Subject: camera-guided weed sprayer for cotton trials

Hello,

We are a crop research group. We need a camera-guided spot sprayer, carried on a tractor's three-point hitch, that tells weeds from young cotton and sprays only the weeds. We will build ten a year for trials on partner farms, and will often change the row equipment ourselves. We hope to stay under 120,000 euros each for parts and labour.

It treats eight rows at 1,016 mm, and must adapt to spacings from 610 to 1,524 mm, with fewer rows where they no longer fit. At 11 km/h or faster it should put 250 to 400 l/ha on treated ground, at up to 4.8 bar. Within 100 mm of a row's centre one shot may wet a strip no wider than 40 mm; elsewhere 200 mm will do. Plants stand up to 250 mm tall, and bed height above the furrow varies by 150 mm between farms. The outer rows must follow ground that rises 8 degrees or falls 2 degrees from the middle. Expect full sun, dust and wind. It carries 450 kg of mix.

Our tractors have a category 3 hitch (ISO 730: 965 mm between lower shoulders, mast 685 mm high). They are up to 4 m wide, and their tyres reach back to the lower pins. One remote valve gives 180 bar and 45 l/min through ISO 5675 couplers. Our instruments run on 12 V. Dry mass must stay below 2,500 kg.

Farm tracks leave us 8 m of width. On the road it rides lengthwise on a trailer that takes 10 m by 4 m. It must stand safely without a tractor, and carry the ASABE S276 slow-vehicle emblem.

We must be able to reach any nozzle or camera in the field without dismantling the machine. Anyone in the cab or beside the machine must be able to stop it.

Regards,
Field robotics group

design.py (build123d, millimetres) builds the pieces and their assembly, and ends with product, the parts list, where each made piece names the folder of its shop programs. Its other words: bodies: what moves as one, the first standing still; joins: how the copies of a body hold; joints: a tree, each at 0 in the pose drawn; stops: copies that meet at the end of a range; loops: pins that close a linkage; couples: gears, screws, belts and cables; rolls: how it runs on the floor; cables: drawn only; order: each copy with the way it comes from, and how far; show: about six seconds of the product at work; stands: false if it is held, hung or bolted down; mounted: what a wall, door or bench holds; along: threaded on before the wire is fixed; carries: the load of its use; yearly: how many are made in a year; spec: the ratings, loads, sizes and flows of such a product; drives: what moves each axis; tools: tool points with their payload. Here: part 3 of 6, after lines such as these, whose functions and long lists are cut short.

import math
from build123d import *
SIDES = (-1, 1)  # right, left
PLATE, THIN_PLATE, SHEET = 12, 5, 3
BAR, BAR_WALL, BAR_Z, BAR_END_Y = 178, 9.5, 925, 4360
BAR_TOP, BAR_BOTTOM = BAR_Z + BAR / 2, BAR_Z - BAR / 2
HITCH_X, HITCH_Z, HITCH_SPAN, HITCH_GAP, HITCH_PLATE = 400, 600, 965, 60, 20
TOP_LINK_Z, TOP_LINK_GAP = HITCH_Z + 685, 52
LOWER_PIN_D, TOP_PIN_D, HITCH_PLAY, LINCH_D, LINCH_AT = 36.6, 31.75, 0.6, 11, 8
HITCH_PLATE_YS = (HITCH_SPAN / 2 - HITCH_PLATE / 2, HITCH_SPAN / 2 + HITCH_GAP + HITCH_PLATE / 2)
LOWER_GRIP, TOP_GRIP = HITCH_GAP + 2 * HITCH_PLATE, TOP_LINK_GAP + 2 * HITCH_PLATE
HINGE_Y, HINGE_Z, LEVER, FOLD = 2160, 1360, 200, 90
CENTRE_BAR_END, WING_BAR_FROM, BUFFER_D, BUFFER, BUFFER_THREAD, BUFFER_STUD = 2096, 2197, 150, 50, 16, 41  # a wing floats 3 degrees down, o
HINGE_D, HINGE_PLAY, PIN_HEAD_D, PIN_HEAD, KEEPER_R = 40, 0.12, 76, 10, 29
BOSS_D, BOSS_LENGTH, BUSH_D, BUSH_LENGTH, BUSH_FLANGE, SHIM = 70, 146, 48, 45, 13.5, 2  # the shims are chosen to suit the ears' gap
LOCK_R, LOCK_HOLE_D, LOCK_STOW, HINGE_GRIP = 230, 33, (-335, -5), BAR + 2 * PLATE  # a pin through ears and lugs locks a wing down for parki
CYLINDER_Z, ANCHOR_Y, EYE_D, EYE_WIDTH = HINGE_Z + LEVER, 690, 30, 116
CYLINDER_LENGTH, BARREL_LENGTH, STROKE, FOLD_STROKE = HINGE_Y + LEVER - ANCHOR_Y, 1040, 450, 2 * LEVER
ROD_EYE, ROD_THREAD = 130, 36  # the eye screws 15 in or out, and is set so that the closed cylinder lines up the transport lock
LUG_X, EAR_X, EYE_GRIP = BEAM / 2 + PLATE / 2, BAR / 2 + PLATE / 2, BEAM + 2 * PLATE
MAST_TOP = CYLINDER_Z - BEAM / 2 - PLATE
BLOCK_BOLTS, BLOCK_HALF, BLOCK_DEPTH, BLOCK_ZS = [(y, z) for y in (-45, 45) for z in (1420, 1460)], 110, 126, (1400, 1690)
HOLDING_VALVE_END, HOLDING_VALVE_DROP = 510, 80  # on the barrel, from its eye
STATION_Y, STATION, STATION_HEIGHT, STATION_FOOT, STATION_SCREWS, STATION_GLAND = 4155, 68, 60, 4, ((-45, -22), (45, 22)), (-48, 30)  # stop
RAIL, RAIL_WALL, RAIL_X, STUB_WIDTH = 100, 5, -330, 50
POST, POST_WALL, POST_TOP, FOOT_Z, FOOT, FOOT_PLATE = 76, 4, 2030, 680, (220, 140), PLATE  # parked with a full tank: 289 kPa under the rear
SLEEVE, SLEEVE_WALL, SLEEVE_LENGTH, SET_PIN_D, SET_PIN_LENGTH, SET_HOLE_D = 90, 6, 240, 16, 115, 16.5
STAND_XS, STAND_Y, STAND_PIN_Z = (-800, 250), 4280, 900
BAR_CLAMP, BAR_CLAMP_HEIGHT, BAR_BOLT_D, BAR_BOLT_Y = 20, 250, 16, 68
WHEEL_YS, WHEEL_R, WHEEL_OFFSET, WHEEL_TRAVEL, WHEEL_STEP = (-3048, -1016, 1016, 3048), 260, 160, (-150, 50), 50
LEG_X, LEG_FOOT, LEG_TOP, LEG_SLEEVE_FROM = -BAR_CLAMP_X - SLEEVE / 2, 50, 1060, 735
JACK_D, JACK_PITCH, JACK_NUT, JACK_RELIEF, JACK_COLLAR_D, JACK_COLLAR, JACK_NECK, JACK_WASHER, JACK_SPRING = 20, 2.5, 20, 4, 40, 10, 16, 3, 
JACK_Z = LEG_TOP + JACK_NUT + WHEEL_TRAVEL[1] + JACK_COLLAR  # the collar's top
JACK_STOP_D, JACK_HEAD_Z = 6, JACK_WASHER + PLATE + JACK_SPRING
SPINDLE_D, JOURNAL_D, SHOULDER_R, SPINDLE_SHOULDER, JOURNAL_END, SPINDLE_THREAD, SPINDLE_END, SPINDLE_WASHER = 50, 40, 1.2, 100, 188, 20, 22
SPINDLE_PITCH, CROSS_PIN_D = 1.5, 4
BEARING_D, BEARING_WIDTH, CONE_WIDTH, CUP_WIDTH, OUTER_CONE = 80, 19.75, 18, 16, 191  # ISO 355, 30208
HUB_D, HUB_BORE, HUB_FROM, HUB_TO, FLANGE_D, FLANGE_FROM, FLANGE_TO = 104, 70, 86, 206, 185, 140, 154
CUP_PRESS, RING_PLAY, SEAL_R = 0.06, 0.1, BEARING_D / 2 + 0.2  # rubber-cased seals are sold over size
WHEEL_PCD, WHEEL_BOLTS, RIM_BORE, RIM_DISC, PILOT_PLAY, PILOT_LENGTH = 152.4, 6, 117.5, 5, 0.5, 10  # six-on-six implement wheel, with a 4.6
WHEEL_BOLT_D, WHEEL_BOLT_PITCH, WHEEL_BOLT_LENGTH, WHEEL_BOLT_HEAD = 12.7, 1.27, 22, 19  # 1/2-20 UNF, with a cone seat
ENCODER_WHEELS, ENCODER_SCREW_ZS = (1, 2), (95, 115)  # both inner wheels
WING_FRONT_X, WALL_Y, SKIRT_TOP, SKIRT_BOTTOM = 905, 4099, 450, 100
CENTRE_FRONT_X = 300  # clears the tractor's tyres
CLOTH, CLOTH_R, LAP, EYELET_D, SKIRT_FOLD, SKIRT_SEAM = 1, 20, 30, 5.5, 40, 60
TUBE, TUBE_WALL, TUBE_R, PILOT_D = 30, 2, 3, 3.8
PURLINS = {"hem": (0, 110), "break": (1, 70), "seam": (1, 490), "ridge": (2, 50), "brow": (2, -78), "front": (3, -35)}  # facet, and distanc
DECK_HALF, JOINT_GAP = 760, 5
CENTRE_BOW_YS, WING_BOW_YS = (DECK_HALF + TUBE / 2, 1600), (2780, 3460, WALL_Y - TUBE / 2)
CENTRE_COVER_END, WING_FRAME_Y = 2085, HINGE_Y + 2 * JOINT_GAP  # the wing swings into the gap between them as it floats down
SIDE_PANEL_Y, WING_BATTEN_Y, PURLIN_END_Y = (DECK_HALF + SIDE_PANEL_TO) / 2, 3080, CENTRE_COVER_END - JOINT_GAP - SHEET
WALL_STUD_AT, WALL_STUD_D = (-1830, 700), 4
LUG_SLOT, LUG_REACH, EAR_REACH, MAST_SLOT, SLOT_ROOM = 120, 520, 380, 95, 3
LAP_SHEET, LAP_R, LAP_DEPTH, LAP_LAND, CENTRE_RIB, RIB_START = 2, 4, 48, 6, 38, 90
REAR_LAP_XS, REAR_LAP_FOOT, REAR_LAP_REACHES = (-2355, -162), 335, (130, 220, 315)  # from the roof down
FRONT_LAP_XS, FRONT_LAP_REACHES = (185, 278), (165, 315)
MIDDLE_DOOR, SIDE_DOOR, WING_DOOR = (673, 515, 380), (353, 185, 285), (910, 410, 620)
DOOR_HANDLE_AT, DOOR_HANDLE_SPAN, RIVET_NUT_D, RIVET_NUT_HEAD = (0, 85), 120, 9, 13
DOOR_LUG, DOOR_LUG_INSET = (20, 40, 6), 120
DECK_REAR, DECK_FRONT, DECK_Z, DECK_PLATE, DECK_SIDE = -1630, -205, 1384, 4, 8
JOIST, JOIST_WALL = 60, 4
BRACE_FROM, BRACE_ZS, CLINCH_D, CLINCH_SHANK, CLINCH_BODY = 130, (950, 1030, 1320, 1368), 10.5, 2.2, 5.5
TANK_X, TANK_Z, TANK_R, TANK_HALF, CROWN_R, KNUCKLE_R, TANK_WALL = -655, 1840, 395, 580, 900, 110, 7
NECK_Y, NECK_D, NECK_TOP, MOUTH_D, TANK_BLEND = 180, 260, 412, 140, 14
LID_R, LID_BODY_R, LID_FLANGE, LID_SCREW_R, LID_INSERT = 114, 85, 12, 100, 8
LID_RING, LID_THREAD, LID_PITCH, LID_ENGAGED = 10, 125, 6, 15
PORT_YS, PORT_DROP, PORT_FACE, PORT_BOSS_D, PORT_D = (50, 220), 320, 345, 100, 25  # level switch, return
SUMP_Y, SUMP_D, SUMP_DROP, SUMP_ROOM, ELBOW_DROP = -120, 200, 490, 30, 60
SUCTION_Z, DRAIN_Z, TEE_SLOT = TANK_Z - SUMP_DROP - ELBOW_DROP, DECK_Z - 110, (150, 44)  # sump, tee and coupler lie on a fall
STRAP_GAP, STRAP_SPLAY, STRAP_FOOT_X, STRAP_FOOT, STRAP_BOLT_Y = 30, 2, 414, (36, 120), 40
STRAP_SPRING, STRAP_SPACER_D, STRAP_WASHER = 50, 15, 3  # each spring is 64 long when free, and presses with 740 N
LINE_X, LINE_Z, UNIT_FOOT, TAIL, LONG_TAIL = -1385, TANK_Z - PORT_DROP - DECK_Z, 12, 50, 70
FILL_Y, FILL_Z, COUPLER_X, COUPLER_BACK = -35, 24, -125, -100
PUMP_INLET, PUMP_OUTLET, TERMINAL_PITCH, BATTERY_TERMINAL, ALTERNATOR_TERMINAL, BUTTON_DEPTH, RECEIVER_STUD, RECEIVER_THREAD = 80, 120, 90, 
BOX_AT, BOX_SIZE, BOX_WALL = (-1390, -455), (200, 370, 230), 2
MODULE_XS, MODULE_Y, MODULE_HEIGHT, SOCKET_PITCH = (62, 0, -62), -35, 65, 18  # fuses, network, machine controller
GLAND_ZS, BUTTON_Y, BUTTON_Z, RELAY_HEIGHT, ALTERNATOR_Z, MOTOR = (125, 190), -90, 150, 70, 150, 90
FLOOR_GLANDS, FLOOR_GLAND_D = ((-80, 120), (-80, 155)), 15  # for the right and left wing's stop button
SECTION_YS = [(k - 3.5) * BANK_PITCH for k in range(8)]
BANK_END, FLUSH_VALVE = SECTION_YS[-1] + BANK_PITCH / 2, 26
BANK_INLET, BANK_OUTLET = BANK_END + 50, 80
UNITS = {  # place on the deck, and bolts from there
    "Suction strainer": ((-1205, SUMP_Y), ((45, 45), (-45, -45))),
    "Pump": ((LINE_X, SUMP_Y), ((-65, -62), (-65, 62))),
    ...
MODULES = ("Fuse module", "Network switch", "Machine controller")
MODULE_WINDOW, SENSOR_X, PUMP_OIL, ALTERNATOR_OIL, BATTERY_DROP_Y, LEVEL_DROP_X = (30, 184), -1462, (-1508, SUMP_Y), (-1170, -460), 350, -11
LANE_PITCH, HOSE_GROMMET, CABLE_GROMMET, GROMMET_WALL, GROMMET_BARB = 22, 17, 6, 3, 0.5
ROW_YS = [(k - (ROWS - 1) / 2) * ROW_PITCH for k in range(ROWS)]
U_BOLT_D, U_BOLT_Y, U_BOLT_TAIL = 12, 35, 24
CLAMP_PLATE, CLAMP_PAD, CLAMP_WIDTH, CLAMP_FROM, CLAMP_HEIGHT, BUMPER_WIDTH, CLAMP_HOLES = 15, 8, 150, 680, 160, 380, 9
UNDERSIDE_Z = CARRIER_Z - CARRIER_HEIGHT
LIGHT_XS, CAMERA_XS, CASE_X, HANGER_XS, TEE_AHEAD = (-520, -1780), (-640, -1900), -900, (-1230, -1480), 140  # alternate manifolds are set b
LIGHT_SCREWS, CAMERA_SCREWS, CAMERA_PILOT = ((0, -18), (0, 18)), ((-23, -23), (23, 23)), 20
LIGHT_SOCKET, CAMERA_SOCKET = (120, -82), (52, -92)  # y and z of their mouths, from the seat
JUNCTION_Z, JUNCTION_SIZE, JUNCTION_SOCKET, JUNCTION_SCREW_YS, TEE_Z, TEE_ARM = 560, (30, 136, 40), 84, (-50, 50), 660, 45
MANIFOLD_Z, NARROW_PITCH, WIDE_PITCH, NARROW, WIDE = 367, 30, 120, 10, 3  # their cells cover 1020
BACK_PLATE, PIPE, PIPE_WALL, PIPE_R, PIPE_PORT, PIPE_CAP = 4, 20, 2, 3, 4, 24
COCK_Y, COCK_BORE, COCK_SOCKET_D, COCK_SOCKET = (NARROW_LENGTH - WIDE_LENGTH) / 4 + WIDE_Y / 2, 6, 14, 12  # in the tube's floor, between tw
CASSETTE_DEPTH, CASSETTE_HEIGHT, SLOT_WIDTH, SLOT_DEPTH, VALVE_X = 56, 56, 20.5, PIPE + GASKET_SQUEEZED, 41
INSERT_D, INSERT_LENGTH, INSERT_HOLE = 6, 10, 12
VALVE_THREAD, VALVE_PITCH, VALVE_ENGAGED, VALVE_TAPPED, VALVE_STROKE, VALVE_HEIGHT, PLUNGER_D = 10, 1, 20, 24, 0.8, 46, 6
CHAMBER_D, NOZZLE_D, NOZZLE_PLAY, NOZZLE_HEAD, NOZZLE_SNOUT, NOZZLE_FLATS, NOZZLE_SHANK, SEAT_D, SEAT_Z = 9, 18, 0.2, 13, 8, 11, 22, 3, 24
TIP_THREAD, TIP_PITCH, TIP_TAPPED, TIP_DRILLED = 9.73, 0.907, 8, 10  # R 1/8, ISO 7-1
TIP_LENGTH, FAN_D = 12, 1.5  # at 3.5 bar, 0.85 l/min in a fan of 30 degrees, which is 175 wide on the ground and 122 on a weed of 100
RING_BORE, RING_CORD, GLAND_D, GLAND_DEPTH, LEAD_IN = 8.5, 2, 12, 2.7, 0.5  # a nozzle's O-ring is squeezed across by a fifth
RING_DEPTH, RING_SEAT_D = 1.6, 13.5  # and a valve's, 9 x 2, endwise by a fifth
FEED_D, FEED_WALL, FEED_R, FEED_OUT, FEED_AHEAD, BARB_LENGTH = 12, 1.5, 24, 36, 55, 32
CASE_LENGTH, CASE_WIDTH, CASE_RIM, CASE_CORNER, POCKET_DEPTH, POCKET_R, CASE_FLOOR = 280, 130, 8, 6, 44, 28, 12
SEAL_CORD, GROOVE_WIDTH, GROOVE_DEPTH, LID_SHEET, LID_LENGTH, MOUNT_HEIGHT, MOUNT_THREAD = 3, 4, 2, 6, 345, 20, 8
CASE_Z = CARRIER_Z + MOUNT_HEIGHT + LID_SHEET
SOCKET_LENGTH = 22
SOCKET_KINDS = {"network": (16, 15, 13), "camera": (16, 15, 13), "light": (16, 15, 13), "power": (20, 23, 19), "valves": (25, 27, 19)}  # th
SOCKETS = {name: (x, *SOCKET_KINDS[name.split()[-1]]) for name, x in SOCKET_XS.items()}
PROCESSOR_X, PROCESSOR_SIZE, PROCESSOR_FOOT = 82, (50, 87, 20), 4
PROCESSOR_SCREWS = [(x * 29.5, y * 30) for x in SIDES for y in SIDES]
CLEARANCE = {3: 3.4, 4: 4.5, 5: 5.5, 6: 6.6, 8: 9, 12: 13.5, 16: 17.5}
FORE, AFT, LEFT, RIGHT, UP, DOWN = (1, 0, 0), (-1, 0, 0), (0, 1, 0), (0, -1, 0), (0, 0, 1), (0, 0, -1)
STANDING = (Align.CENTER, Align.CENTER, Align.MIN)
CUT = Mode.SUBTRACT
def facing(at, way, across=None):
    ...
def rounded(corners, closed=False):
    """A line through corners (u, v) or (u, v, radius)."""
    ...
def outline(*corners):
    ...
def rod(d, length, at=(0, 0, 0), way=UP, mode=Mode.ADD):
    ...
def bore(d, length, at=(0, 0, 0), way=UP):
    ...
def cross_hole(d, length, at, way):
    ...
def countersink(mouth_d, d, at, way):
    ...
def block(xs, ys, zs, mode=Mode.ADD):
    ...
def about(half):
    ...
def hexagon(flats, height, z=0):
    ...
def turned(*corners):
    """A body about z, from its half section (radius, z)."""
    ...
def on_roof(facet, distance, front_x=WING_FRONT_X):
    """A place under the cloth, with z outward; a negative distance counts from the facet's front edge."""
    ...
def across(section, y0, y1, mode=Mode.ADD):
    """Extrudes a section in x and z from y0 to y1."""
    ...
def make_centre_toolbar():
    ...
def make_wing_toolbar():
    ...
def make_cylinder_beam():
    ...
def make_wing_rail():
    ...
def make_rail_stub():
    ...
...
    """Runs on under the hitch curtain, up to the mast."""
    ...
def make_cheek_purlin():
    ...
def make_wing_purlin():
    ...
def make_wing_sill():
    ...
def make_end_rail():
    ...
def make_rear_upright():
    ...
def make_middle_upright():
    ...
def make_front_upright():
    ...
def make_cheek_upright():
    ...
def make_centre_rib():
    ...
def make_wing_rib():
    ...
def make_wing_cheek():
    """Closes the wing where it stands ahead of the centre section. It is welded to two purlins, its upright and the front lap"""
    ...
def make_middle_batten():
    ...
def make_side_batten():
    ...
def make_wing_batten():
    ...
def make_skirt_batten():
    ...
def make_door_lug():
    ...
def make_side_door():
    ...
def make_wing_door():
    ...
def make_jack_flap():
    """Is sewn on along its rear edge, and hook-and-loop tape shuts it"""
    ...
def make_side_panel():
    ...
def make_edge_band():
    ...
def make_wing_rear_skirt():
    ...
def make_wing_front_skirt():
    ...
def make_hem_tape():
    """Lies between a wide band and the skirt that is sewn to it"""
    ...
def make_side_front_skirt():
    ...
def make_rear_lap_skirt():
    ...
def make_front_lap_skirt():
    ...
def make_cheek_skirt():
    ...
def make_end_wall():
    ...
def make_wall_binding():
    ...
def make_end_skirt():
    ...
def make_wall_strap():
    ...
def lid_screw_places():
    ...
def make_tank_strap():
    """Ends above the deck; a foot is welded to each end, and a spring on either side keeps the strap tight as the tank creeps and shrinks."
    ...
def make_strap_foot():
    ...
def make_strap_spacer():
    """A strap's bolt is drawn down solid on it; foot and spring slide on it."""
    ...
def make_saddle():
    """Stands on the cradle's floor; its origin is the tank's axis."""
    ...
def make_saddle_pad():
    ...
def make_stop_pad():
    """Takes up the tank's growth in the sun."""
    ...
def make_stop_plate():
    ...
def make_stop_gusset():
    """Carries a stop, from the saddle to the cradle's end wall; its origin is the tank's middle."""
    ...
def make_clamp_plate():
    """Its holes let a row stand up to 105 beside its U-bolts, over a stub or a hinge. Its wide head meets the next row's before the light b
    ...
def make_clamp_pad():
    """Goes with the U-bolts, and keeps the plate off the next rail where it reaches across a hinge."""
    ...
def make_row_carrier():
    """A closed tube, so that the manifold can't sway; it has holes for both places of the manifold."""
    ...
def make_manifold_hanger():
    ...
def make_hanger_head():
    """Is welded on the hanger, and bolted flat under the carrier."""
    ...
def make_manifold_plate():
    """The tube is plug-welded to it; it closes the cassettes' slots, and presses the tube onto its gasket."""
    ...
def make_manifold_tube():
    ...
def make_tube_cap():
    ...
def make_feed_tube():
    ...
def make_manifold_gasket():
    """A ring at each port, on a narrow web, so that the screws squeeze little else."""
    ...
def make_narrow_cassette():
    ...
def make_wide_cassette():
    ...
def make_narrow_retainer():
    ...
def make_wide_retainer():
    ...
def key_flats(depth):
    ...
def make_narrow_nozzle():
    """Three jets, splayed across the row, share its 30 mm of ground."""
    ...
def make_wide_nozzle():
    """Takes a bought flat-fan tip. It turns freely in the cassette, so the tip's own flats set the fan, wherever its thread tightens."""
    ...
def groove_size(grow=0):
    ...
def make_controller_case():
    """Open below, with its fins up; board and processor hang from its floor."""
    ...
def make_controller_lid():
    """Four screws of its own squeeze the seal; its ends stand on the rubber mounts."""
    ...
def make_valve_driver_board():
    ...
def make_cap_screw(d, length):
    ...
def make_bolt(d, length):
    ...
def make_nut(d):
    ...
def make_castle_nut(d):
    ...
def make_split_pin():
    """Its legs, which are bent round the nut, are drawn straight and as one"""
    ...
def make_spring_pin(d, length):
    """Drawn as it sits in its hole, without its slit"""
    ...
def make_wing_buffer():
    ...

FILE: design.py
def make_tapping_screw(d, length):
    head, height = 0.95 * d, 0.83 * d
    with BuildPart() as screw:
        turned((0, height), (0.63 * d, height), (head, 0.48 * d), (head, 0), (d / 2, 0), (d / 2, 0.8 * d - length), (0.1 * d, -length), (0, -length))
    return screw.part


def make_washer_screw():
    """A tapping screw with a captive washer, which spreads its hold on the cloth."""
    with BuildPart() as screw:
        turned((0, 5.5), (3, 5.5), (4.5, 3.8), (4.5, 1.5), (8, 1), (8, 0), (2.4, 0), (2.4, -10), (0.5, -14), (0, -14))
    return screw.part


def make_button_screw():
    with BuildPart() as screw:
        turned((0, 2.75), (1.9, 2.75), (4.3, 1.1), (4.75, 0.4), (4.75, 0), (2.5, 0), (2.5, -10), (0, -10))
    return screw.part


def make_thumb_screw():
    with BuildPart() as screw:
        rod(12, 8)
        rod(6, 16, way=DOWN)
        extrude(Plane.YZ * outline((-5, 2), (5, 2), (16, 9, 3), (13, 16, 3), (0, 7, 3), (-13, 16, 3), (-16, 9, 3)), 1.25, both=True)
    return screw.part


def make_wheel_bolt():
    with BuildPart() as bolt:
        hexagon(WHEEL_BOLT_HEAD, 10)
        turned((0, 0), (WHEEL_BOLT_HEAD / 2, 0), (WHEEL_BOLT_D / 2, (WHEEL_BOLT_D - WHEEL_BOLT_HEAD) / 2), (WHEEL_BOLT_D / 2, -WHEEL_BOLT_LENGTH), (0, -WHEEL_BOLT_LENGTH))
    return bolt.part


def make_clinch_nut():
    """Is pressed in from below, before the plate is welded to the deck; its bolt draws it further in."""
    with BuildPart() as nut:
        turned((4, -CLINCH_SHANK), (CLINCH_D / 2, -CLINCH_SHANK), (CLINCH_D / 2, 0), (6.35, 0), (6.35, CLINCH_BODY), (4, CLINCH_BODY))
    return nut.part


def make_rivet_nut():
    """The bulge that setting raises behind the wall is left out"""
    with BuildPart() as nut:
        turned((3, CLOTH), (RIVET_NUT_HEAD / 2, CLOTH), (RIVET_NUT_HEAD / 2, 0), (RIVET_NUT_D / 2, 0), (RIVET_NUT_D / 2, -11), (3, -11))
    return nut.part


def make_door_handle():
    inner, outer = DOOR_HANDLE_SPAN / 2 - 10, DOOR_HANDLE_SPAN / 2 + 10
    with BuildPart() as handle:
        extrude(Plane.YZ * outline((-outer, 0), (-inner, 0), (-inner, 30, 10), (inner, 30, 10), (inner, 0), (outer, 0), (outer, 42, 22), (-outer, 42, 22)), 9, both=True)
        for y in about(DOOR_HANDLE_SPAN / 2):
            bore(5, 12, (0, y, 0))
    return handle.part


def make_ring(d, bore_d, height):
    """A washer, a pack of shims, a spacer or a coil spring."""
    with BuildPart() as ring:
        rod(d, height)
        bore(bore_d, height)
    return ring.part


def make_insert():
    with BuildPart() as insert:
        rod(INSERT_D, INSERT_LENGTH, way=DOWN)
        bore(5, INSERT_LENGTH, way=DOWN)
    return insert.part


def make_hose_barb():
    r, way = FEED_D / 2, FEED_D / 2 - FEED_WALL
    teeth = [corner for z in (BARB_LENGTH - 21, BARB_LENGTH - 14, BARB_LENGTH - 7) for corner in ((r - 0.3, z), (r + 0.7, z))]
    with BuildPart() as barb:
        turned((way, 0), (r, 0), *teeth, (r - 0.5, BARB_LENGTH), (way, BARB_LENGTH))
    return barb.part


def make_drain_socket():
    with BuildPart() as socket:
        rod(COCK_SOCKET_D, COCK_SOCKET, way=DOWN)
        bore(COCK_BORE, COCK_SOCKET, way=DOWN)
        bore(TIP_THREAD, TIP_TAPPED + 1, (0, 0, -COCK_SOCKET))
    return socket.part


def make_drain_cock():
    """Empties a row's tube and hoses before a nozzle is pulled. Under pressure it draws from both ends, and so flushes the whole tube. It is drawn shut."""
    with BuildPart() as cock:
        rod(TIP_THREAD, TIP_TAPPED - 1.5)
        hexagon(COCK_SOCKET_D, 18, -18)
        rod(8, 30, (0, 0, -12), AFT)  # hose tail
        rod(6, 13, (0, 0, -12), LEFT)
        block((-3, 19), (11, 14), (-15, -9))  # lever
        bore(COCK_BORE, 14, (0, 0, TIP_TAPPED - 1.5), DOWN)
        bore(5, 22, (-30, 0, -12), FORE)
    return cock.part


def make_fan_tip():
    """A V-notch, parallel to its flats, cuts into the domed end of the bore and leaves a lens-shaped orifice."""
    dome, notch = 2.5 - TIP_LENGTH, 2.6 * math.tan(math.radians(25))
    with BuildPart() as tip:
        turned((0, -TIP_LENGTH), (6, -TIP_LENGTH), (7, 1 - TIP_LENGTH), (7, -0.5), (TIP_THREAD / 2, -0.5), (TIP_THREAD / 2, TIP_TAPPED - 1.5), (2, TIP_TAPPED - 1.5), (2, -4), (FAN_D / 2, -6),
               (FAN_D / 2, dome - FAN_D / 2, FAN_D / 2), (0, dome - FAN_D / 2))
        key_flats(TIP_LENGTH)
        across(outline((0, dome + 0.1), (-notch, -TIP_LENGTH), (notch, -TIP_LENGTH)), *about(NOZZLE_D / 2), CUT)
    return tip.part


def make_grommet(d):
    neck, low = d / 2 + GROMMET_WALL, -DECK_PLATE - 4
    with BuildPart() as grommet:
        turned((d / 2, low), (neck - 0.5, low), (neck + GROMMET_BARB, -DECK_PLATE - 1), (neck + GROMMET_BARB, -DECK_PLATE), (neck, -DECK_PLATE), (neck, 0), (neck + 2, 0),
               (neck + 2, 2), (d / 2, 2))
    return grommet.part


def make_nozzle_seal():
    with BuildPart() as ring:
        Torus((RING_BORE + RING_CORD) / 2, RING_CORD / 2)
    return ring.part


def make_u_bolt(d, tube, wall, plate):
    leg, back, bend = (tube + d) / 2, -tube / 2 - plate - U_BOLT_TAIL, 2 * wall + d / 2
    with BuildPart() as bolt:
        with BuildSketch(Plane.YZ.offset(back)), Locations((0, leg)):
            Circle(d / 2)
        sweep(path=Plane.XZ * rounded([(back, leg), (leg, leg, bend), (leg, -leg, bend), (back, -leg)]))
    return bolt.part


def make_linch_pin():
    """Its spring ring, which snaps over the hitch pin's end, is left out"""
    with BuildPart() as pin:
        rod(LINCH_D - 0.2, 52, (0, 0, 20), DOWN)
        block(about(LINCH_D / 2), about(9), (20, 32))
    return pin.part


def make_setting_pin():
    """The balls near its tip and their button are left out"""
    with BuildPart() as pin:
        turned((0, 22), (12, 22), (16, 18), (16, 12), (11, 8), (11, 0), (SET_PIN_D / 2, 0), (SET_PIN_D / 2, 1.5 - SET_PIN_LENGTH), (7, -SET_PIN_LENGTH), (0, -SET_PIN_LENGTH))
    return pin.part


def make_grease_nipple():
    with BuildPart() as nipple:
        rod(6, 6, way=DOWN)
        hexagon(7, 4)
        rod(6.5, 11)
    return nipple.part


def cylinder_eye(z):
    rod(2 * EYE_D, EYE_WIDTH, (-EYE_WIDTH / 2, 0, z), FORE)
    cross_hole(EYE_D, EYE_WIDTH, (0, 0, z), FORE)


def make_cylinder_barrel():
    with BuildPart() as barrel:
        turned((0, 20), (25, 20), (25, 60), (48, 70), (52.5, 75), (52.5, BARREL_LENGTH - 5), (47, BARREL_LENGTH), (0, BARREL_LENGTH))
        cylinder_eye(0)
        block(about(35), (-HOLDING_VALVE_DROP - 30, -45), (HOLDING_VALVE_END - 100, HOLDING_VALVE_END))  # counterbalance and float valves, with the stroke sensor's plug
        rod(36, 50, (35, -HOLDING_VALVE_DROP, HOLDING_VALVE_END - 50), FORE)  # float valve's solenoid
        bore(90, STROKE + 40, (0, 0, BARREL_LENGTH - 40), DOWN)
        bore(45.1, 40, (0, 0, BARREL_LENGTH), DOWN)
    return barrel.part


def make_cylinder_rod():
    face, shoulder = BARREL_LENGTH - 40 - STROKE + FOLD_STROKE, CYLINDER_LENGTH - ROD_EYE
    with BuildPart() as piston:
        rod(89.9, 40, (0, 0, face), DOWN)
        rod(45, shoulder - face, (0, 0, face))
        hexagon(55, 18, shoulder)  # lock nut
        rod(ROD_THREAD, ROD_EYE - 20, (0, 0, shoulder))
        rod(52, 65, (0, 0, CYLINDER_LENGTH - 20), DOWN)
        cylinder_eye(CYLINDER_LENGTH)
    return piston.part


def make_hydraulic_block():
    """Its origin is on the mast's rear face, at the height of the ground."""
    with BuildPart() as valves:
        block((-UNIT_FOOT - 2, 0), about(68), (BLOCK_ZS[0], MAST_TOP - 12))
        block((-BLOCK_DEPTH, -UNIT_FOOT - 2), about(BLOCK_HALF), BLOCK_ZS)
        fillet(valves.edges().filter_by(Axis.X).group_by(Axis.Z)[-1], 30)
        for y in (-60, 60):
            rod(32, 70, (-20, y, 1655), FORE)  # coupler, ISO 5675 size 12.5
        rod(42, 45, (-20, 0, 1655), FORE)  # socket for the cab's screen and stop button
        for z in (1440, 1510):
            rod(45, 340, (-70, -170, z), LEFT)  # solenoids
        for y, z in BLOCK_BOLTS:
            bore(CLEARANCE[8], BLOCK_DEPTH, (0, y, z), AFT)
    return valves.part


def make_bearing_cone():
    with BuildPart() as cone:
        turned((JOURNAL_D / 2, 1.5), (JOURNAL_D / 2 + 1.5, 0), (26, 0), (26, 2), (36, BEARING_WIDTH - CUP_WIDTH), (31.7, CONE_WIDTH), (JOURNAL_D / 2, CONE_WIDTH))
    return cone.part


def make_bearing_cup():
    with BuildPart() as cup:
        turned((36.1, BEARING_WIDTH - CUP_WIDTH), (BEARING_D / 2, BEARING_WIDTH - CUP_WIDTH), (BEARING_D / 2, BEARING_WIDTH), (31.3, BEARING_WIDTH))
    return cup.part


def make_hub_seal():
    with BuildPart() as seal:
        turned((SPINDLE_D / 2, 0), (SEAL_R, 0), (SEAL_R, 10), (38, 10), (38, 2), (28, 2), (27, 7), (SPINDLE_D / 2, 7))
    return seal.part


def make_hub_cap():
    r = (BEARING_D - CUP_PRESS) / 2 + 0.04
    with BuildPart() as cap:
        turned((r, -10), (r, 0), (r + 3, 0), (r + 3, 2), (r, 2), (r, 27, 10), (0, 27), (0, 25.8), (r - 1.2, 25.8, 8.8), (r - 1.2, -10))
    return cap.part


def make_rim():
    with BuildPart() as rim:
        turned((RIM_BORE / 2, 0), (115, 0), (115, -40), (123, -50), (123, -78), (140, -78), (140, -74), (127, -74), (127, 86), (140, 86), (140, 90),
               (123, 90), (123, 60), (115, 50), (115, RIM_DISC), (RIM_BORE / 2, RIM_DISC))
        for x, y in wheel_bolt_places():
            bore(14, RIM_DISC, (x, y, 0))
            countersink(WHEEL_BOLT_HEAD, 14, (x, y, RIM_DISC), DOWN)
    return rim.part


def make_tyre():
    with BuildPart() as tyre:
        turned((127, -80), (145, -80), (165, -102, 20), (WHEEL_R, -102, 45), (WHEEL_R, 102, 45), (165, 102, 20), (145, 80), (127, 80),
               (127, 68), (150, 68), (170, 90), (WHEEL_R - 16, 90, 33), (WHEEL_R - 16, -90, 33), (170, -90), (150, -68), (127, -68))
        for z in (-40, 0, 40):  # ribbed tread
            revolve(Plane.XZ * outline((WHEEL_R - 7, z - 4), (WHEEL_R, z - 6), (WHEEL_R, z + 6), (WHEEL_R - 7, z + 4)), Axis.Z, mode=CUT)
    return tyre.part


def make_encoder_ring():
    with BuildPart() as ring:
        rod(HUB_D + 12, 12)
        bore(HUB_D + RING_PLAY, 12)
    return ring.part

def make_encoder_head():
    """Lies on the leg, with x up from the spindle."""
    with BuildPart() as head:
        block((HUB_D / 2 + 7, ENCODER_SCREW_ZS[1] + 10), about(14), (0, 8))
        block((HUB_D / 2 + 7, 78), about(14), (0, HUB_FROM + 14 - POST / 2))
        for x in ENCODER_SCREW_ZS:
            bore(CLEARANCE[4], 8, (x, 0, 0))
    return head.part


def make_buckle():
    with BuildPart() as buckle:
        with BuildSketch(Plane.XZ):
            RectangleRounded(90, 45, 10)
            with Locations((-33, 0), (33, 0)):
                SlotOverall(30, 5, rotation=90, mode=CUT)
        extrude(amount=5, both=True)
    return buckle.part


def make_wall_stud():
    """The washer that its shank is set over is left out"""
    with BuildPart() as stud:
        turned((0, 5), (4.5, 5, 1.5), (4.5, 1.5), (8, 1), (8, 0), (WALL_STUD_D / 2, 0), (WALL_STUD_D / 2, -3), (0, -3))
    return stud.part


def make_valve():
    """Coil, armature tube and screen, with a two-pin socket on top. Its own O-ring lies under its flange, and is drawn as squeezed in the gland"""
    guide, ring = PLUNGER_D / 2 + 0.1, RING_SEAT_D / 2 - 0.1
    with BuildPart() as valve:
        turned((0, VALVE_HEIGHT), (5, VALVE_HEIGHT), (5, 40), (11, 40), (12, 39), (12, 6), (6, 6), (6, 1.5), (8.5, 1.5), (8.5, 0), (ring, 0), (ring, -RING_DEPTH, RING_DEPTH / 2),
               (VALVE_THREAD / 2, -RING_DEPTH), (VALVE_THREAD / 2, -VALVE_ENGAGED), (4, -VALVE_ENGAGED), (4, -VALVE_TAPPED), (guide, -VALVE_TAPPED), (guide, 15 + VALVE_STROKE),
               (0, 15 + VALVE_STROKE))
        hexagon(14, 6)
        bore(2 * guide, 15)
    return valve.part


def make_plunger():
    with BuildPart() as plunger:
        rod(PLUNGER_D, 15 + CASSETTE_HEIGHT - SEAT_Z, (0, 0, 15), DOWN)
    return plunger.part


def make_camera():
    with BuildPart() as camera:
        with BuildSketch():
            RectangleRounded(64, 64, 8)
        extrude(amount=-110)
        rod(CAMERA_PILOT, 2.5)
        rod(52, 45, (0, 0, -110), DOWN)
        bore(42, 4, (0, 0, -155))  # window
        rod(16, CAMERA_SOCKET[0], (0, 0, CAMERA_SOCKET[1]), LEFT)  # M12 socket
        for x, y in CAMERA_SCREWS:
            bore(5, 12, (x, y, 0), DOWN)
    return camera.part


def make_light_bar():
    with BuildPart() as light:
        across(outline((-25, -145), (25, -145), (25, -100, 14), (-25, -100, 14)), *about(180))
        block(about(20), about(170), (-145, -142), CUT)  # lens
        block(about(15), about(30), (-105, 0))
        rod(16, 20, (0, *LIGHT_SOCKET), DOWN)  # M12 socket
        for x, y in LIGHT_SCREWS:
            bore(5, 12, (x, y, 0), DOWN)
    return light.part


def make_hose_tee():
    drop = TEE_Z - UNDERSIDE_Z
    with BuildPart() as tee:
        rod(22, 12 - drop, way=DOWN)
        rod(FEED_D, 2 * TEE_ARM, (0, -TEE_ARM, drop), LEFT)
        rod(FEED_D, TEE_ARM, (0, 0, drop), FORE)
        cross_hole(8, 2 * TEE_ARM, (0, 0, drop), LEFT)
        bore(8, TEE_ARM, (0, 0, drop), FORE)
        bore(5, 12, way=DOWN)
    return tee.part


def make_valve_junction():
    with BuildPart() as junction:
        Box(*JUNCTION_SIZE, align=(Align.MAX, Align.CENTER, Align.CENTER))
        fillet(junction.edges().filter_by(Axis.X), 4)
        rod(20, JUNCTION_SOCKET, (-JUNCTION_SIZE[0] / 2, 0, 0), LEFT)
        for y in JUNCTION_SCREW_YS:
            bore(5, 12, (0, y, 0), AFT)
    return junction.part


def make_rubber_mount():
    with BuildPart() as mount:
        rod(20, MOUNT_HEIGHT)
        bore(6, MOUNT_THREAD)
        bore(6, MOUNT_THREAD, (0, 0, MOUNT_HEIGHT), DOWN)
    return mount.part


def make_case_seal():
    with BuildPart() as seal:
        with BuildSketch():
            RectangleRounded(*groove_size(SEAL_CORD / 2))
            RectangleRounded(*groove_size(-SEAL_CORD / 2), mode=CUT)
        extrude(amount=SEAL_CORD)
        fillet(seal.edges().filter_by(Plane.XY), 0.45 * SEAL_CORD)
    return seal.part


def make_socket(kind):
    d, barrel, _ = SOCKET_KINDS[kind]
    with BuildPart() as socket:
        rod(d, CASE_RIM, way=DOWN)
        hexagon(max(d, barrel) + 3, 5)
        rod(barrel, SOCKET_LENGTH)
    return socket.part


def make_processor():
    """Lies on its heat plate."""
    length, width, height = PROCESSOR_SIZE
    with BuildPart() as module:
        Box(length, width, height, align=STANDING)
        Box(length + 18, 70, PROCESSOR_FOOT, align=STANDING)
        for x, y in PROCESSOR_SCREWS:
            bore(CLEARANCE[3], PROCESSOR_FOOT, (x, y, 0))
    return module.part


def unit_foot(name, height=UNIT_FOOT):
    places = UNITS[name][1]
    xs, ys = zip(*places)
    block((min(*xs, -12) - 12, max(*xs, 12) + 12), (min(*ys, -12) - 12, max(*ys, 12) + 12), (0, height))
    for x, y in places:
        bore(CLEARANCE[8], height, (x, y, 0))


def line_fitting(name, body_d):
    """A body on a pedestal, with a 19 mm hose tail at each end."""
    unit_foot(name)
    rod(40, LINE_Z)
    rod(body_d, 60, (0, -30, LINE_Z), LEFT)
    rod(19, 2 * TAIL, (0, -TAIL, LINE_Z), LEFT)


def make_suction_strainer():
    """Draws from a tee below the deck, which lies between the sump and the coupler."""
    with BuildPart() as strainer:
        unit_foot("Suction strainer")
        turned((0, 0), (38, 0), (38, 95), (45, 100), (45, 185, 20), (0, 185))
        rod(32, LONG_TAIL, (0, 0, LINE_Z), AFT)
        rod(38, DECK_Z - SUCTION_Z + 20, way=DOWN)
        rod(32, 2 * LONG_TAIL, (-LONG_TAIL, 0, SUCTION_Z - DECK_Z), FORE)
    return strainer.part


def make_pump():
    with BuildPart() as pump:
        unit_foot("Pump")
        block((-80, 20), about(20), (0, LINE_Z))
        revolve(Pos(0, 0, LINE_Z) * outline((PUMP_INLET, 0), (PUMP_INLET, 16), (40, 16), (30, 45), (30, 95, 25), (-30, 95, 25), (-30, 45), (-95, 45), (-95, 0)), Axis((0, 0, LINE_Z), FORE))
        block((-195, -95), about(MOTOR / 2), (LINE_Z - MOTOR / 2, LINE_Z + MOTOR / 2))  # gear motor
        rod(19, PUMP_OUTLET, (0, 0, LINE_Z), LEFT)
        bore(150, 30, (15, 0, LINE_Z), AFT)
        bore(25, PUMP_INLET, (PUMP_INLET, 0, LINE_Z), AFT)
        bore(16.1, 170, (0, 0, LINE_Z), AFT)
    return pump.part


def make_impeller():
    with BuildPart() as impeller:
        rod(16, 168, way=DOWN)
        rod(140, 5, (0, 0, -13))
        with PolarLocations(45, 6):
            Box(48, 4, 22)
    return impeller.part


def make_accumulator():
    with BuildPart() as accumulator:
        line_fitting("Accumulator", 45)
        turned((0, LINE_Z), (25, LINE_Z), (25, 170), (75, 170, 30), (75, 475), (78, 475), (78, 495, 8), (0, 495))
    return accumulator.part


def make_bypass_valve():
    with BuildPart() as valve:
        line_fitting("Bypass valve", 60)
        rod(19, LONG_TAIL, (0, 0, LINE_Z), FORE)
        block(about(35), about(40), (LINE_Z + 25, LINE_Z + 125))  # actuator
        rod(14, 90, (0, 0, LINE_Z + 125))  # position indicator
    return valve.part


def make_flow_meter():
    with BuildPart() as meter:
        line_fitting("Flow meter", 55)
        rod(50, 85, (0, 0, LINE_Z))
        rod(14, 215, (0, 0, LINE_Z))
    return meter.part


def make_pressure_strainer():
    with BuildPart() as strainer:
        line_fitting("Pressure strainer", 55)
        turned((0, 30), (33, 30, 15), (33, LINE_Z + 45, 10), (0, LINE_Z + 45))
        rod(26, 110, (0, 0, LINE_Z))  # pressure sensor
    return strainer.part


def make_section_valves():
    """Eight flanged ball valves, one a row, with their outlets down, and a flush valve."""
    with BuildPart() as bank:
        for x, y in UNITS["Section valves"][1]:
            block((18, x + 14), (y - 16, y + 16), (0, UNIT_FOOT))
            block((18, 32), (y - 16, y + 16), (0, LINE_Z))
            bore(CLEARANCE[8], UNIT_FOOT, (x, y, 0))
        rod(50, 2 * BANK_END + FLUSH_VALVE, (0, -BANK_END, LINE_Z), LEFT)
        rod(19, TAIL, (0, BANK_END + FLUSH_VALVE / 2, LINE_Z), AFT)
        rod(19, BANK_INLET, (0, 0, LINE_Z), LEFT)
        for y in SECTION_YS:
            rod(70, 36, (0, y - 18, LINE_Z), LEFT)
            rod(FEED_D, BANK_OUTLET, (0, y, LINE_Z), DOWN)
            rod(36, 110, (0, y, LINE_Z))
            block((-50, 12), (y - 7, y + 7), (LINE_Z + 110, LINE_Z + 130))
    return bank.part


def make_fill_coupler():
    """The lowest point on the deck: the tank is filled, drained and rinsed through it."""
    with BuildPart() as coupler:
        unit_foot("Fill coupler")
        rod(34, 130, (10, 0, FILL_Z), AFT)
        rod(40, 150, (COUPLER_X, 0, 44), DOWN)
        rod(19, TAIL, (COUPLER_X, 0, FILL_Z), LEFT)  # flush port
        rod(110, 70, (COUPLER_BACK, 0, DRAIN_Z - DECK_Z), AFT)
        rod(32, LONG_TAIL, (COUPLER_BACK, 0, DRAIN_Z - DECK_Z), FORE)
        bore(50, 40, (COUPLER_BACK - 70, 0, DRAIN_Z - DECK_Z), FORE)
    return coupler.part


def make_alternator():
    with BuildPart() as alternator:
        block(about(97), (103, 127), (0, UNIT_FOOT))
        block(about(40), (-60, 127), (0, 90))
        for x, y in UNITS["Alternator"][1]:
            bore(CLEARANCE[8], UNIT_FOOT, (x, y, 0))
        revolve(Pos(0, 0, ALTERNATOR_Z) * outline((0, -100), (95, -100, 25), (95, 80, 25), (40, 80), (40, 140), (0, 140)), Axis((0, 0, ALTERNATOR_Z), LEFT))
        block(about(MOTOR / 2), (140, 220), (ALTERNATOR_Z - MOTOR / 2, ALTERNATOR_Z + MOTOR / 2))  # gear motor
        for z in GLAND_ZS:
            rod(16, ALTERNATOR_TERMINAL, (0, 0, z), RIGHT)  # terminals
    return alternator.part


def make_battery():
    with BuildPart() as battery:
        unit_foot("Battery")
        block(about(87), about(150), (0, 190))
        for x in about(TERMINAL_PITCH / 2):
            rod(18, BATTERY_TERMINAL[0], (x, 0, BATTERY_TERMINAL[1]), RIGHT)
    return battery.part


def box_corners():
    return [(x * (BOX_SIZE[0] / 2 - 10), y * (BOX_SIZE[1] / 2 - 10)) for x in SIDES for y in SIDES]


def make_power_box():
    length, width, height = BOX_SIZE
    with BuildPart() as box:
        Box(*BOX_SIZE, align=STANDING)
        block(about(length / 2 - BOX_WALL), about(width / 2 - BOX_WALL), (BOX_WALL, height), CUT)
        for x, y in box_corners():
            block((x - 10, x + 10), (y - 10, y + 10), (height - 15, height))
            bore(5, 15, (x, y, height), DOWN)
        for name in (*MODULES, "Stop relay"):
            (x, y), places = UNITS[name]
            for u, v in places:
                bore(CLEARANCE[8], BOX_WALL, (x + u - BOX_AT[0], y + v - BOX_AT[1], 0))
        with Locations(*[(x, MODULE_Y, 0) for x in MODULE_XS]):
            Box(*MODULE_WINDOW, 2 * BOX_WALL, mode=CUT)
        bore(22, BOX_WALL, (-length / 2, BUTTON_Y, BUTTON_Z), FORE)
        for z in GLAND_ZS:
            rod(28, 25, (MODULE_XS[0], BOX_WALL - width / 2, z), RIGHT)
            bore(14.5, 25, (MODULE_XS[0], BOX_WALL - width / 2, z), RIGHT)
        for x, y in FLOOR_GLANDS:
            rod(FLOOR_GLAND_D, 16, (x, y, 0), DOWN)
            bore(5.5, 16 + BOX_WALL, (x, y, BOX_WALL), DOWN)
    return box.part


def make_power_box_lid():
    with BuildPart() as lid:
        Box(*BOX_SIZE[:2], SHEET, align=STANDING)
        for x, y in box_corners():
            bore(CLEARANCE[5], SHEET, (x, y, 0))
        bore(RECEIVER_THREAD, SHEET, (MODULE_XS[2], MODULE_Y, 0))
    return lid.part


def make_box_module(name):
    """Its sealed sockets point down through the box's floor."""
    with BuildPart() as module:
        unit_foot(name, UNIT_FOOT - BOX_WALL)
        block(about(26), about(98), (0, MODULE_HEIGHT))
        block(about(10), about(86), (-BOX_WALL - DECK_PLATE, 0))
    return module.part


def make_stop_relay():
    with BuildPart() as relay:
        unit_foot("Stop relay", UNIT_FOOT - BOX_WALL)
        rod(60, RELAY_HEIGHT)
    return relay.part


def make_stop_button():
    with BuildPart() as button:
        turned((0, 32), (20, 32, 8), (20, 18), (10, 18), (10, 8), (15, 8), (15, 0), (11, 0), (11, -BUTTON_DEPTH), (0, -BUTTON_DEPTH))
    return button.part


def make_button_box():
    with BuildPart() as box:
        Box(STATION, STATION, STATION_HEIGHT, align=STANDING)
        fillet(box.edges().filter_by(Axis.Z), 6)
        Box(STATION + 42, STATION, STATION_FOOT, align=STANDING)
        rod(FLOOR_GLAND_D, -STATION_GLAND[0], (0, 0, STATION_GLAND[1]), AFT)
        block(about(STATION / 2 - 4), about(STATION / 2 - 4), (STATION_FOOT, STATION_HEIGHT - 4), CUT)
        bore(22, 4, (0, 0, STATION_HEIGHT), DOWN)
        for x, y in STATION_SCREWS:
            bore(CLEARANCE[5], STATION_FOOT, (x, y, 0))
    return box.part


def make_satellite_receiver():
    with BuildPart() as receiver:
        turned((0, 32), (36, 32, 20), (36, 0), (RECEIVER_THREAD / 2, 0), (RECEIVER_THREAD / 2, -RECEIVER_STUD), (0, -RECEIVER_STUD))
    return receiver.part


def make_lid_ring():
    spigot = MOUTH_D / 2 - 0.2
    with BuildPart() as ring:
        turned((LID_THREAD / 2, LID_RING), (LID_R, LID_RING), (LID_R, 0), (spigot, 0), (spigot, -TANK_WALL), (LID_THREAD / 2, -TANK_WALL))
    return ring.part


def make_tank_lid():
    """Screws into its ring, and has blind inserts for the handle. It is drawn solid, and its gasket as one with it"""
    r = LID_THREAD / 2
    with BuildPart() as lid:
        turned((0, 70), (12, 70), (55, 45, 15), (55, 22), (LID_BODY_R, 20), (LID_BODY_R, LID_FLANGE), (LID_R, LID_FLANGE), (LID_R, 0), (r, 0),
               (r, -LID_ENGAGED), (0, -LID_ENGAGED))
        for x, y in lid_screw_places():
            bore(4, LID_INSERT, (x, y, LID_FLANGE), DOWN)
    return lid.part


def make_tank_fitting(tail_d, bore_d=0):
    with BuildPart() as fitting:
        turned((0, TAIL), (tail_d / 2, TAIL), (tail_d / 2, 8), (30, 8), (30, 0), (PORT_D / 2 - 0.2, 0), (PORT_D / 2 - 0.2, -6), (0, -6))
        if bore_d:
            bore(bore_d, TAIL + 6, (0, 0, -6))
    return fitting.part


def make_tank_outlet():
    """An elbow under the sump."""
    with BuildPart() as elbow:
        turned((0, ELBOW_DROP + 20), (19, ELBOW_DROP + 20), (19, 8), (30, 8), (30, 0), (PORT_D / 2 - 0.2, 0), (PORT_D / 2 - 0.2, -6), (0, -6))
        rod(32, LONG_TAIL, (0, 0, ELBOW_DROP), FORE)
        bore(20, ELBOW_DROP + 18, (0, 0, -6))
        bore(22, LONG_TAIL, (0, 0, ELBOW_DROP), FORE)
    return elbow.part


# Places

def handed(side):
    """Turns what is drawn for the left side to the right."""
    return Rot(0, 0, 0 if side > 0 else 180)


def sign(y):
    return 1 if y > 0 else -1


def hanger_x(row):
    return HANGER_XS[row % 2]


def on_deck(name, lift=0):
    return Pos(*UNITS[name][0], DECK_Z + lift)


def on_purlin(seam, front_x, y, height):
    return on_roof(*PURLINS[seam], front_x) * Pos(0, y, height)


def on_seam(seam, front_x, y):
    return on_purlin(seam, front_x, y, CLOTH + SHEET)


def on_door(place, y, height):
    return on_roof(*place) * Pos(0, y, height)


def on_wall(side, x, z, layers):
    return Pos(x, side * (WALL_Y + layers * CLOTH), z)


def outward(side):
    return facing((0, 0, 0), (0, side, 0), UP)


def on_case(name):
    x, _, _, z = SOCKETS[name]
    return Pos(x, CASE_WIDTH / 2, z) * outward(1)


def bracket_face(y):
    """The face of a bow's bracket that the nuts lie on."""
    return y - TUBE / 2 - (DECK_SIDE if y == CENTRE_BOW_YS[0] else THIN_PLATE)


ALL_ROWS = [Pos(0, y, 0) for y in ROW_YS]
MANIFOLDS = [Pos(hanger_x(k) - BACK_PLATE, y, MANIFOLD_Z) for k, y in enumerate(ROW_YS)]
CASES = [Pos(CASE_X, y, CASE_Z) for y in ROW_YS]
LEG_YS = [y + sign(y) * WHEEL_OFFSET for y in WHEEL_YS]
LEGS = [Pos(LEG_X, y, 0) for y in LEG_YS]
AXLES = [leg * Pos(0, 0, WHEEL_R) * outward(-sign(y)) for leg, y in zip(LEGS, WHEEL_YS)]
JACKS = [leg * Pos(0, 0, JACK_Z) for leg in LEGS]
STANDS = [(s, Pos(x, s * STAND_Y, 0)) for s in SIDES for x in STAND_XS]
HINGES = [handed(s) * Pos(0, HINGE_Y, HINGE_Z) for s in SIDES]
EYES = [handed(s) * facing((EYE_GRIP / 2, y, CYLINDER_Z), FORE, UP) for s in SIDES for y in (HINGE_Y + LEVER, ANCHOR_Y)]
CYLINDERS = [handed(s) * facing((0, HINGE_Y + LEVER, CYLINDER_Z), RIGHT, FORE) for s in SIDES]
LOWER_PINS = [facing((HITCH_X, s * (HITCH_PLATE_YS[1] + HITCH_PLATE / 2), HITCH_Z), (0, s, 0), UP) for s in SIDES]
TOP_PIN = facing((HITCH_X, TOP_GRIP / 2, TOP_LINK_Z), LEFT, UP)
BOWS = [(s, y) for s in SIDES for y in CENTRE_BOW_YS + WING_BOW_YS]
STRUTS = [(s, y) for s, y in BOWS if y != WING_BOW_YS[-1]]  # the end bows stand on their walls' uprights
BEARINGS = [axle * place for axle in AXLES for place in (Pos(0, 0, SPINDLE_SHOULDER), Pos(0, 0, OUTER_CONE) * Rot(180, 0, 0))]
TANK, LID, BOX = Pos(TANK_X, 0, TANK_Z), Pos(TANK_X, NECK_Y, TANK_Z + NECK_TOP + LID_RING), Pos(*BOX_AT, DECK_Z)
STRAP_SEATS = [Pos(x, y, DECK_Z + STRAP_GAP) for x, y in deck_bolts()["Tank strap"]]
PORTS = [TANK * facing((-PORT_FACE, y, -PORT_DROP), AFT) for y in PORT_YS]
JOIST_Z, WING_MIDDLE = DECK_Z - DECK_PLATE - JOIST / 2, (HINGE_Y + JOINT_GAP + WALL_Y - 1) / 2
TO_FRONT, TO_REAR, TURNED_OVER = facing((0, 0, 0), FORE, UP), facing((0, 0, 0), AFT, UP), Rot(180, 0, 0)
LOCK_PINS = [hinge * Pos(HINGE_GRIP / 2, *LOCK_STOW) * TO_FRONT for hinge in HINGES]
SKIRT_SEAMS = [on_roof(0, SKIRT_SEAM), Pos(CENTRE_FRONT_X, 0, SKIRT_TOP + LAP / 2) * TO_FRONT]
STATIONS = [Pos(0, s * STATION_Y, BAR_TOP) for s in SIDES]
DOORS = [(0, *MIDDLE_DOOR), *[(s * y, *sizes) for y, sizes in ((SIDE_PANEL_Y, SIDE_DOOR), (WING_BATTEN_Y, WING_DOOR)) for s in SIDES]]
LATCH_YS = [middle + y for middle, _, _, latch_y in DOORS for y in about(latch_y)]
DOOR_LUG_YS = [middle + y for middle, half, _, _ in DOORS for y in about(half - DOOR_LUG_INSET)]
HANDLE_YS = [middle + y for middle, _, handle_y, _ in DOORS for y in about(handle_y)]
ROOF_PURLINS = list(PURLINS)[1:]  # the one at the hem is the doors' sill
UNDER_CASSETTES = [place * Pos(0, 0, -CASSETTE_HEIGHT / 2) for place in MANIFOLDS]
DRAINS = [place * Pos(-PIPE / 2, COCK_Y, -PIPE / 2) for place in MANIFOLDS]
SPINDLE_NUTS = [axle * Pos(0, 0, OUTER_CONE + SPINDLE_WASHER) for axle in AXLES]
REAR_LAP_X, FRONT_LAP_X = REAR_LAP_XS[0] - LAP_SHEET, FRONT_LAP_XS[1]  # the faces that their skirts lie on
REAR_LAP_Y, FRONT_LAP_Y = (WING_FRAME_Y - reaches[-1] / 2 for reaches in (REAR_LAP_REACHES, FRONT_LAP_REACHES))
LAP_FEET = (REAR_LAP_X, REAR_LAP_Y, REAR_LAP_FOOT, REAR_LAP_REACHES[-1]), (FRONT_LAP_X, FRONT_LAP_Y, SKIRT_TOP, FRONT_LAP_REACHES[-1])

if __name__ == "__main__":
    end_plate, sleeve, stub, setting_pin, linch_pin = make_end_plate(), make_sleeve(), make_rail_stub(), make_setting_pin(), make_linch_pin()
    wing_toolbar, wing_rail, hitch_plate, top_plate, lower_pin = make_wing_toolbar(), make_wing_rail(), make_lower_hitch_plate(), make_top_hitch_plate(), make_lower_hitch_pin()
    ear, lug, anchor, boss, bush, hinge_pin = make_hinge_ear(), make_wing_lug(), make_anchor_plate(), make_hinge_boss(), make_hinge_bush(), make_hinge_pin()
    barrel, piston, cylinder_pin, nipple = make_cylinder_barrel(), make_cylinder_rod(), make_cylinder_pin(), make_grease_nipple()
    end_stub, centre_tray, wing_tray = make_end_stub(), make_centre_tray(), make_wing_tray()
    yoke, ear_web, lug_web, buffer = make_hinge_yoke(), make_ear_web(), make_lug_web(), make_wing_buffer()
    wheel_plate, bar_bolt = make_wheel_plate(), make_u_bolt(BAR_BOLT_D, BAR, BAR_WALL, BAR_CLAMP)
    bracket, spacer, deck_side, deck_joist = make_bow_bracket(), make_bow_spacer(), make_deck_side(), make_deck_joist()
    stand_plate, rear_arm, front_arm, post, foot, post_cap = make_stand_plate(), make_rear_stand_arm(), make_front_stand_arm(), make_stand_post(), make_stand_foot(), make_post_cap()
    leg, spindle, hub, cone, cup, split_pin = make_wheel_leg(), make_spindle(), make_hub(), make_bearing_cone(), make_bearing_cup(), make_split_pin()
    leg_sleeve, jack_cap, jack_nut, jack_screw, jack_flap = make_leg_sleeve(), make_jack_cap(), make_jack_nut(), make_jack_screw(), make_jack_flap()
    jack_stop, head_pin, thrust_washer, wave_washer = make_spring_pin(JACK_STOP_D, 40), make_spring_pin(CROSS_PIN_D, 24), make_ring(JACK_COLLAR_D, JACK_NECK + 0.5, JACK_WASHER), make_ring(30, 17, 0.5)
    hub_seal, hub_cap, washer, rim, tyre = make_hub_seal(), make_hub_cap(), make_ring(60, 21, SPINDLE_WASHER), make_rim(), make_tyre()
    wheel_bolt, encoder_ring, encoder_head = make_wheel_bolt(), make_encoder_ring(), make_encoder_head()
    lock_pin, lock_shim, shim = make_lock_pin(), make_ring(45, 32, SHIM), make_ring(50, HINGE_D + 0.1, SHIM)
    brace, button_box, stop_button = make_deck_brace(), make_button_box(), make_stop_button()
    wing_sill, side_door, wing_door, door_lug, rivet_nut, door_handle = make_wing_sill(), make_side_door(), make_wing_door(), make_door_lug(), make_rivet_nut(), make_door_handle()
    centre_bow, wing_bow, long_purlin, short_purlin, wing_purlin = make_centre_bow(), make_wing_bow(), make_long_purlin(), make_short_purlin(), make_wing_purlin()
    end_rail, rear_upright, middle_upright, front_upright = make_end_rail(), make_rear_upright(), make_middle_upright(), make_front_upright()
    strut, strut_gusset, hitch_purlin, centre_rib, wing_rib = make_bow_strut(), make_strut_gusset(), make_hitch_purlin(), make_centre_rib(), make_wing_rib()
    cheek, cheek_purlin, cheek_upright = make_wing_cheek(), make_cheek_purlin(), make_cheek_upright()
    rear_lap_skirt, front_lap_skirt, cheek_skirt = make_rear_lap_skirt(), make_front_lap_skirt(), make_cheek_skirt()
    middle_batten, side_batten, wing_batten, skirt_batten = make_middle_batten(), make_side_batten(), make_wing_batten(), make_skirt_batten()
    side_panel, edge_band, end_wall, binding, end_skirt = make_side_panel(), make_edge_band(), make_end_wall(), make_wall_binding(), make_end_skirt()
    wing_rear_skirt, wing_front_skirt, side_front_skirt, wall_strap, buckle = make_wing_rear_skirt(), make_wing_front_skirt(), make_side_front_skirt(), make_wall_strap(), make_buckle()
    wall_stud, hem_tape, strap, strap_foot, saddle, pad = make_wall_stud(), make_hem_tape(), make_tank_strap(), make_strap_foot(), make_saddle(), make_saddle_pad()
    strap_spacer, strap_spring, strap_washer = make_strap_spacer(), make_ring(32, 16, STRAP_SPRING), make_ring(28, 9, STRAP_WASHER)
    stop_gusset, stop_plate, stop_pad = make_stop_gusset(), make_stop_plate(), make_stop_pad()
    hose_grommet, cable_grommet, nozzle_seal = make_grommet(HOSE_GROMMET), make_grommet(CABLE_GROMMET), make_nozzle_seal()

    clamp_plate, carrier, hanger, back_plate = make_clamp_plate(), make_row_carrier(), make_manifold_hanger(), make_manifold_plate()
    u_bolt, clamp_pad, drain_socket, drain_cock = make_u_bolt(U_BOLT_D, RAIL, RAIL_WALL, CLAMP_PLATE + CLAMP_PAD), make_clamp_pad(), make_drain_socket(), make_drain_cock()
    pipe, pipe_cap, feed, gasket, narrow_cassette, wide_cassette = make_manifold_tube(), make_tube_cap(), make_feed_tube(), make_manifold_gasket(), make_narrow_cassette(), make_wide_cassette()
    narrow_nozzle, wide_nozzle, valve, plunger, junction, tee = make_narrow_nozzle(), make_wide_nozzle(), make_valve(), make_plunger(), make_valve_junction(), make_hose_tee()
    camera, light, case, case_lid, case_seal = make_camera(), make_light_bar(), make_controller_case(), make_controller_lid(), make_case_seal()
    hanger_head, barb, insert, fan_tip, narrow_retainer, wide_retainer = make_hanger_head(), make_hose_barb(), make_insert(), make_fan_tip(), make_narrow_retainer(), make_wide_retainer()
    board, processor, mount = make_valve_driver_board(), make_processor(), make_rubber_mount()
    network_socket, camera_socket, light_socket, power_socket, valve_socket = (make_socket(kind) for kind in SOCKET_KINDS)
    m3x8, m3x10, m4x10, m4x12, m5x12, m5x16 = (make_cap_screw(*size) for size in ((3, 8), (3, 10), (4, 10), (4, 12), (5, 12), (5, 16)))
    m6x10, m6x12, m6x16, m8x140 = (make_cap_screw(*size) for size in ((6, 10), (6, 12), (6, 16), (8, 140)))
    m8x16, m8x20, m8x25, m8x50, m8x100, m16x240 = (make_bolt(*size) for size in ((8, 16), (8, 20), (8, 25), (8, 50), (8, 100), (16, 240)))
    nut8, nut12, nut16 = (make_nut(d) for d in (8, 12, 16))
    tapping, jack_head, spindle_nut = make_tapping_screw(4.8, 13), make_castle_nut(JACK_NECK), make_castle_nut(SPINDLE_THREAD)
    washer_screw, button_screw, thumb_screw, clinch_nut = make_washer_screw(), make_button_screw(), make_thumb_screw(), make_clinch_nut()

    assembly = Compound(children=[
        Location((0, 0, BAR_Z)) * make_centre_toolbar(),  # Centre toolbar-1
        *[handed(s) * Pos(0, (BAR_END_Y + WING_BAR_FROM) / 2, BAR_Z) * wing_toolbar for s in SIDES],  # Wing toolbar
        *[Pos(0, s * y, BAR_Z) * outward(s) * end_plate for s in SIDES for y in (WING_BAR_FROM - PLATE, BAR_END_Y)],  # End plate
        Location((0, 0, MAST_TOP)) * end_plate,  # End plate-5
        Location((0, 0, BAR_TOP)) * make_mast(),  # Mast-1
        Location((0, 0, CYLINDER_Z)) * make_cylinder_beam(),  # Cylinder beam-1
        *[handed(s) * Pos(x, ANCHOR_Y, CYLINDER_Z) * anchor for s in SIDES for x in about(s * LUG_X)],  # Anchor plate
        *[Pos(0, s * y, BAR_Z) * hitch_plate for s in SIDES for y in HITCH_PLATE_YS],  # Lower hitch plate
        *[Pos(HITCH_X, s * (TOP_LINK_GAP + HITCH_PLATE) / 2, TOP_LINK_Z) * top_plate for s in SIDES],  # Top hitch plate
        *[place * lower_pin for place in LOWER_PINS],  # Lower hitch pin
        TOP_PIN * make_top_hitch_pin(),  # Top hitch pin-1
        *[place * Pos(0, 0, -LOWER_GRIP - LINCH_AT) * TO_FRONT * linch_pin for place in LOWER_PINS],  # Linch pin
        TOP_PIN * Pos(0, 0, -TOP_GRIP - LINCH_AT) * TO_FRONT * linch_pin,  # Linch pin-3
        *[place * Pos(0, 0, -HINGE_GRIP - LINCH_AT) * TO_FRONT * linch_pin for place in LOCK_PINS],  # Linch pin
        *[place * lock_pin for place in LOCK_PINS],  # Lock pin
        *[place * Pos(0, 0, -HINGE_GRIP - SHIM) * lock_shim for place in LOCK_PINS],  # Lock shim
        *[hinge * Pos(x, 0, 0) * ear for s, hinge in zip(SIDES, HINGES) for x in about(s * EAR_X)],  # Hinge ear
        *[Pos(0, y, BAR_Z) * yoke for y in about(CENTRE_BAR_END + PLATE / 2)],  # Hinge yoke
        *[hinge * Pos(0, 1.5 * THIN_PLATE - EAR_REACH, BAR_TOP - HINGE_Z) * ear_web for hinge in HINGES],  # Ear web
        *[Pos(0, s * (CENTRE_BAR_END + PLATE), BAR_Z) * outward(s) * buffer for s in SIDES],  # Wing buffer
        *[hinge * Pos(x, 0, 0) * lug for s, hinge in zip(SIDES, HINGES) for x in about(s * LUG_X)],  # Wing lug
        *[hinge * lug_web for hinge in HINGES],  # Lug web
        *[hinge * facing((0, 0, 0), FORE, LEFT) * boss for hinge in HINGES],  # Hinge boss
        *[hinge * facing((0, BOSS_D / 2, 0), LEFT) * nipple for hinge in HINGES],  # Grease nipple
        *[Pos(x * BOSS_LENGTH / 2, s * HINGE_Y, HINGE_Z) * facing((0, 0, 0), (x, 0, 0)) * bush for s in SIDES for x in SIDES],  # Hinge bush
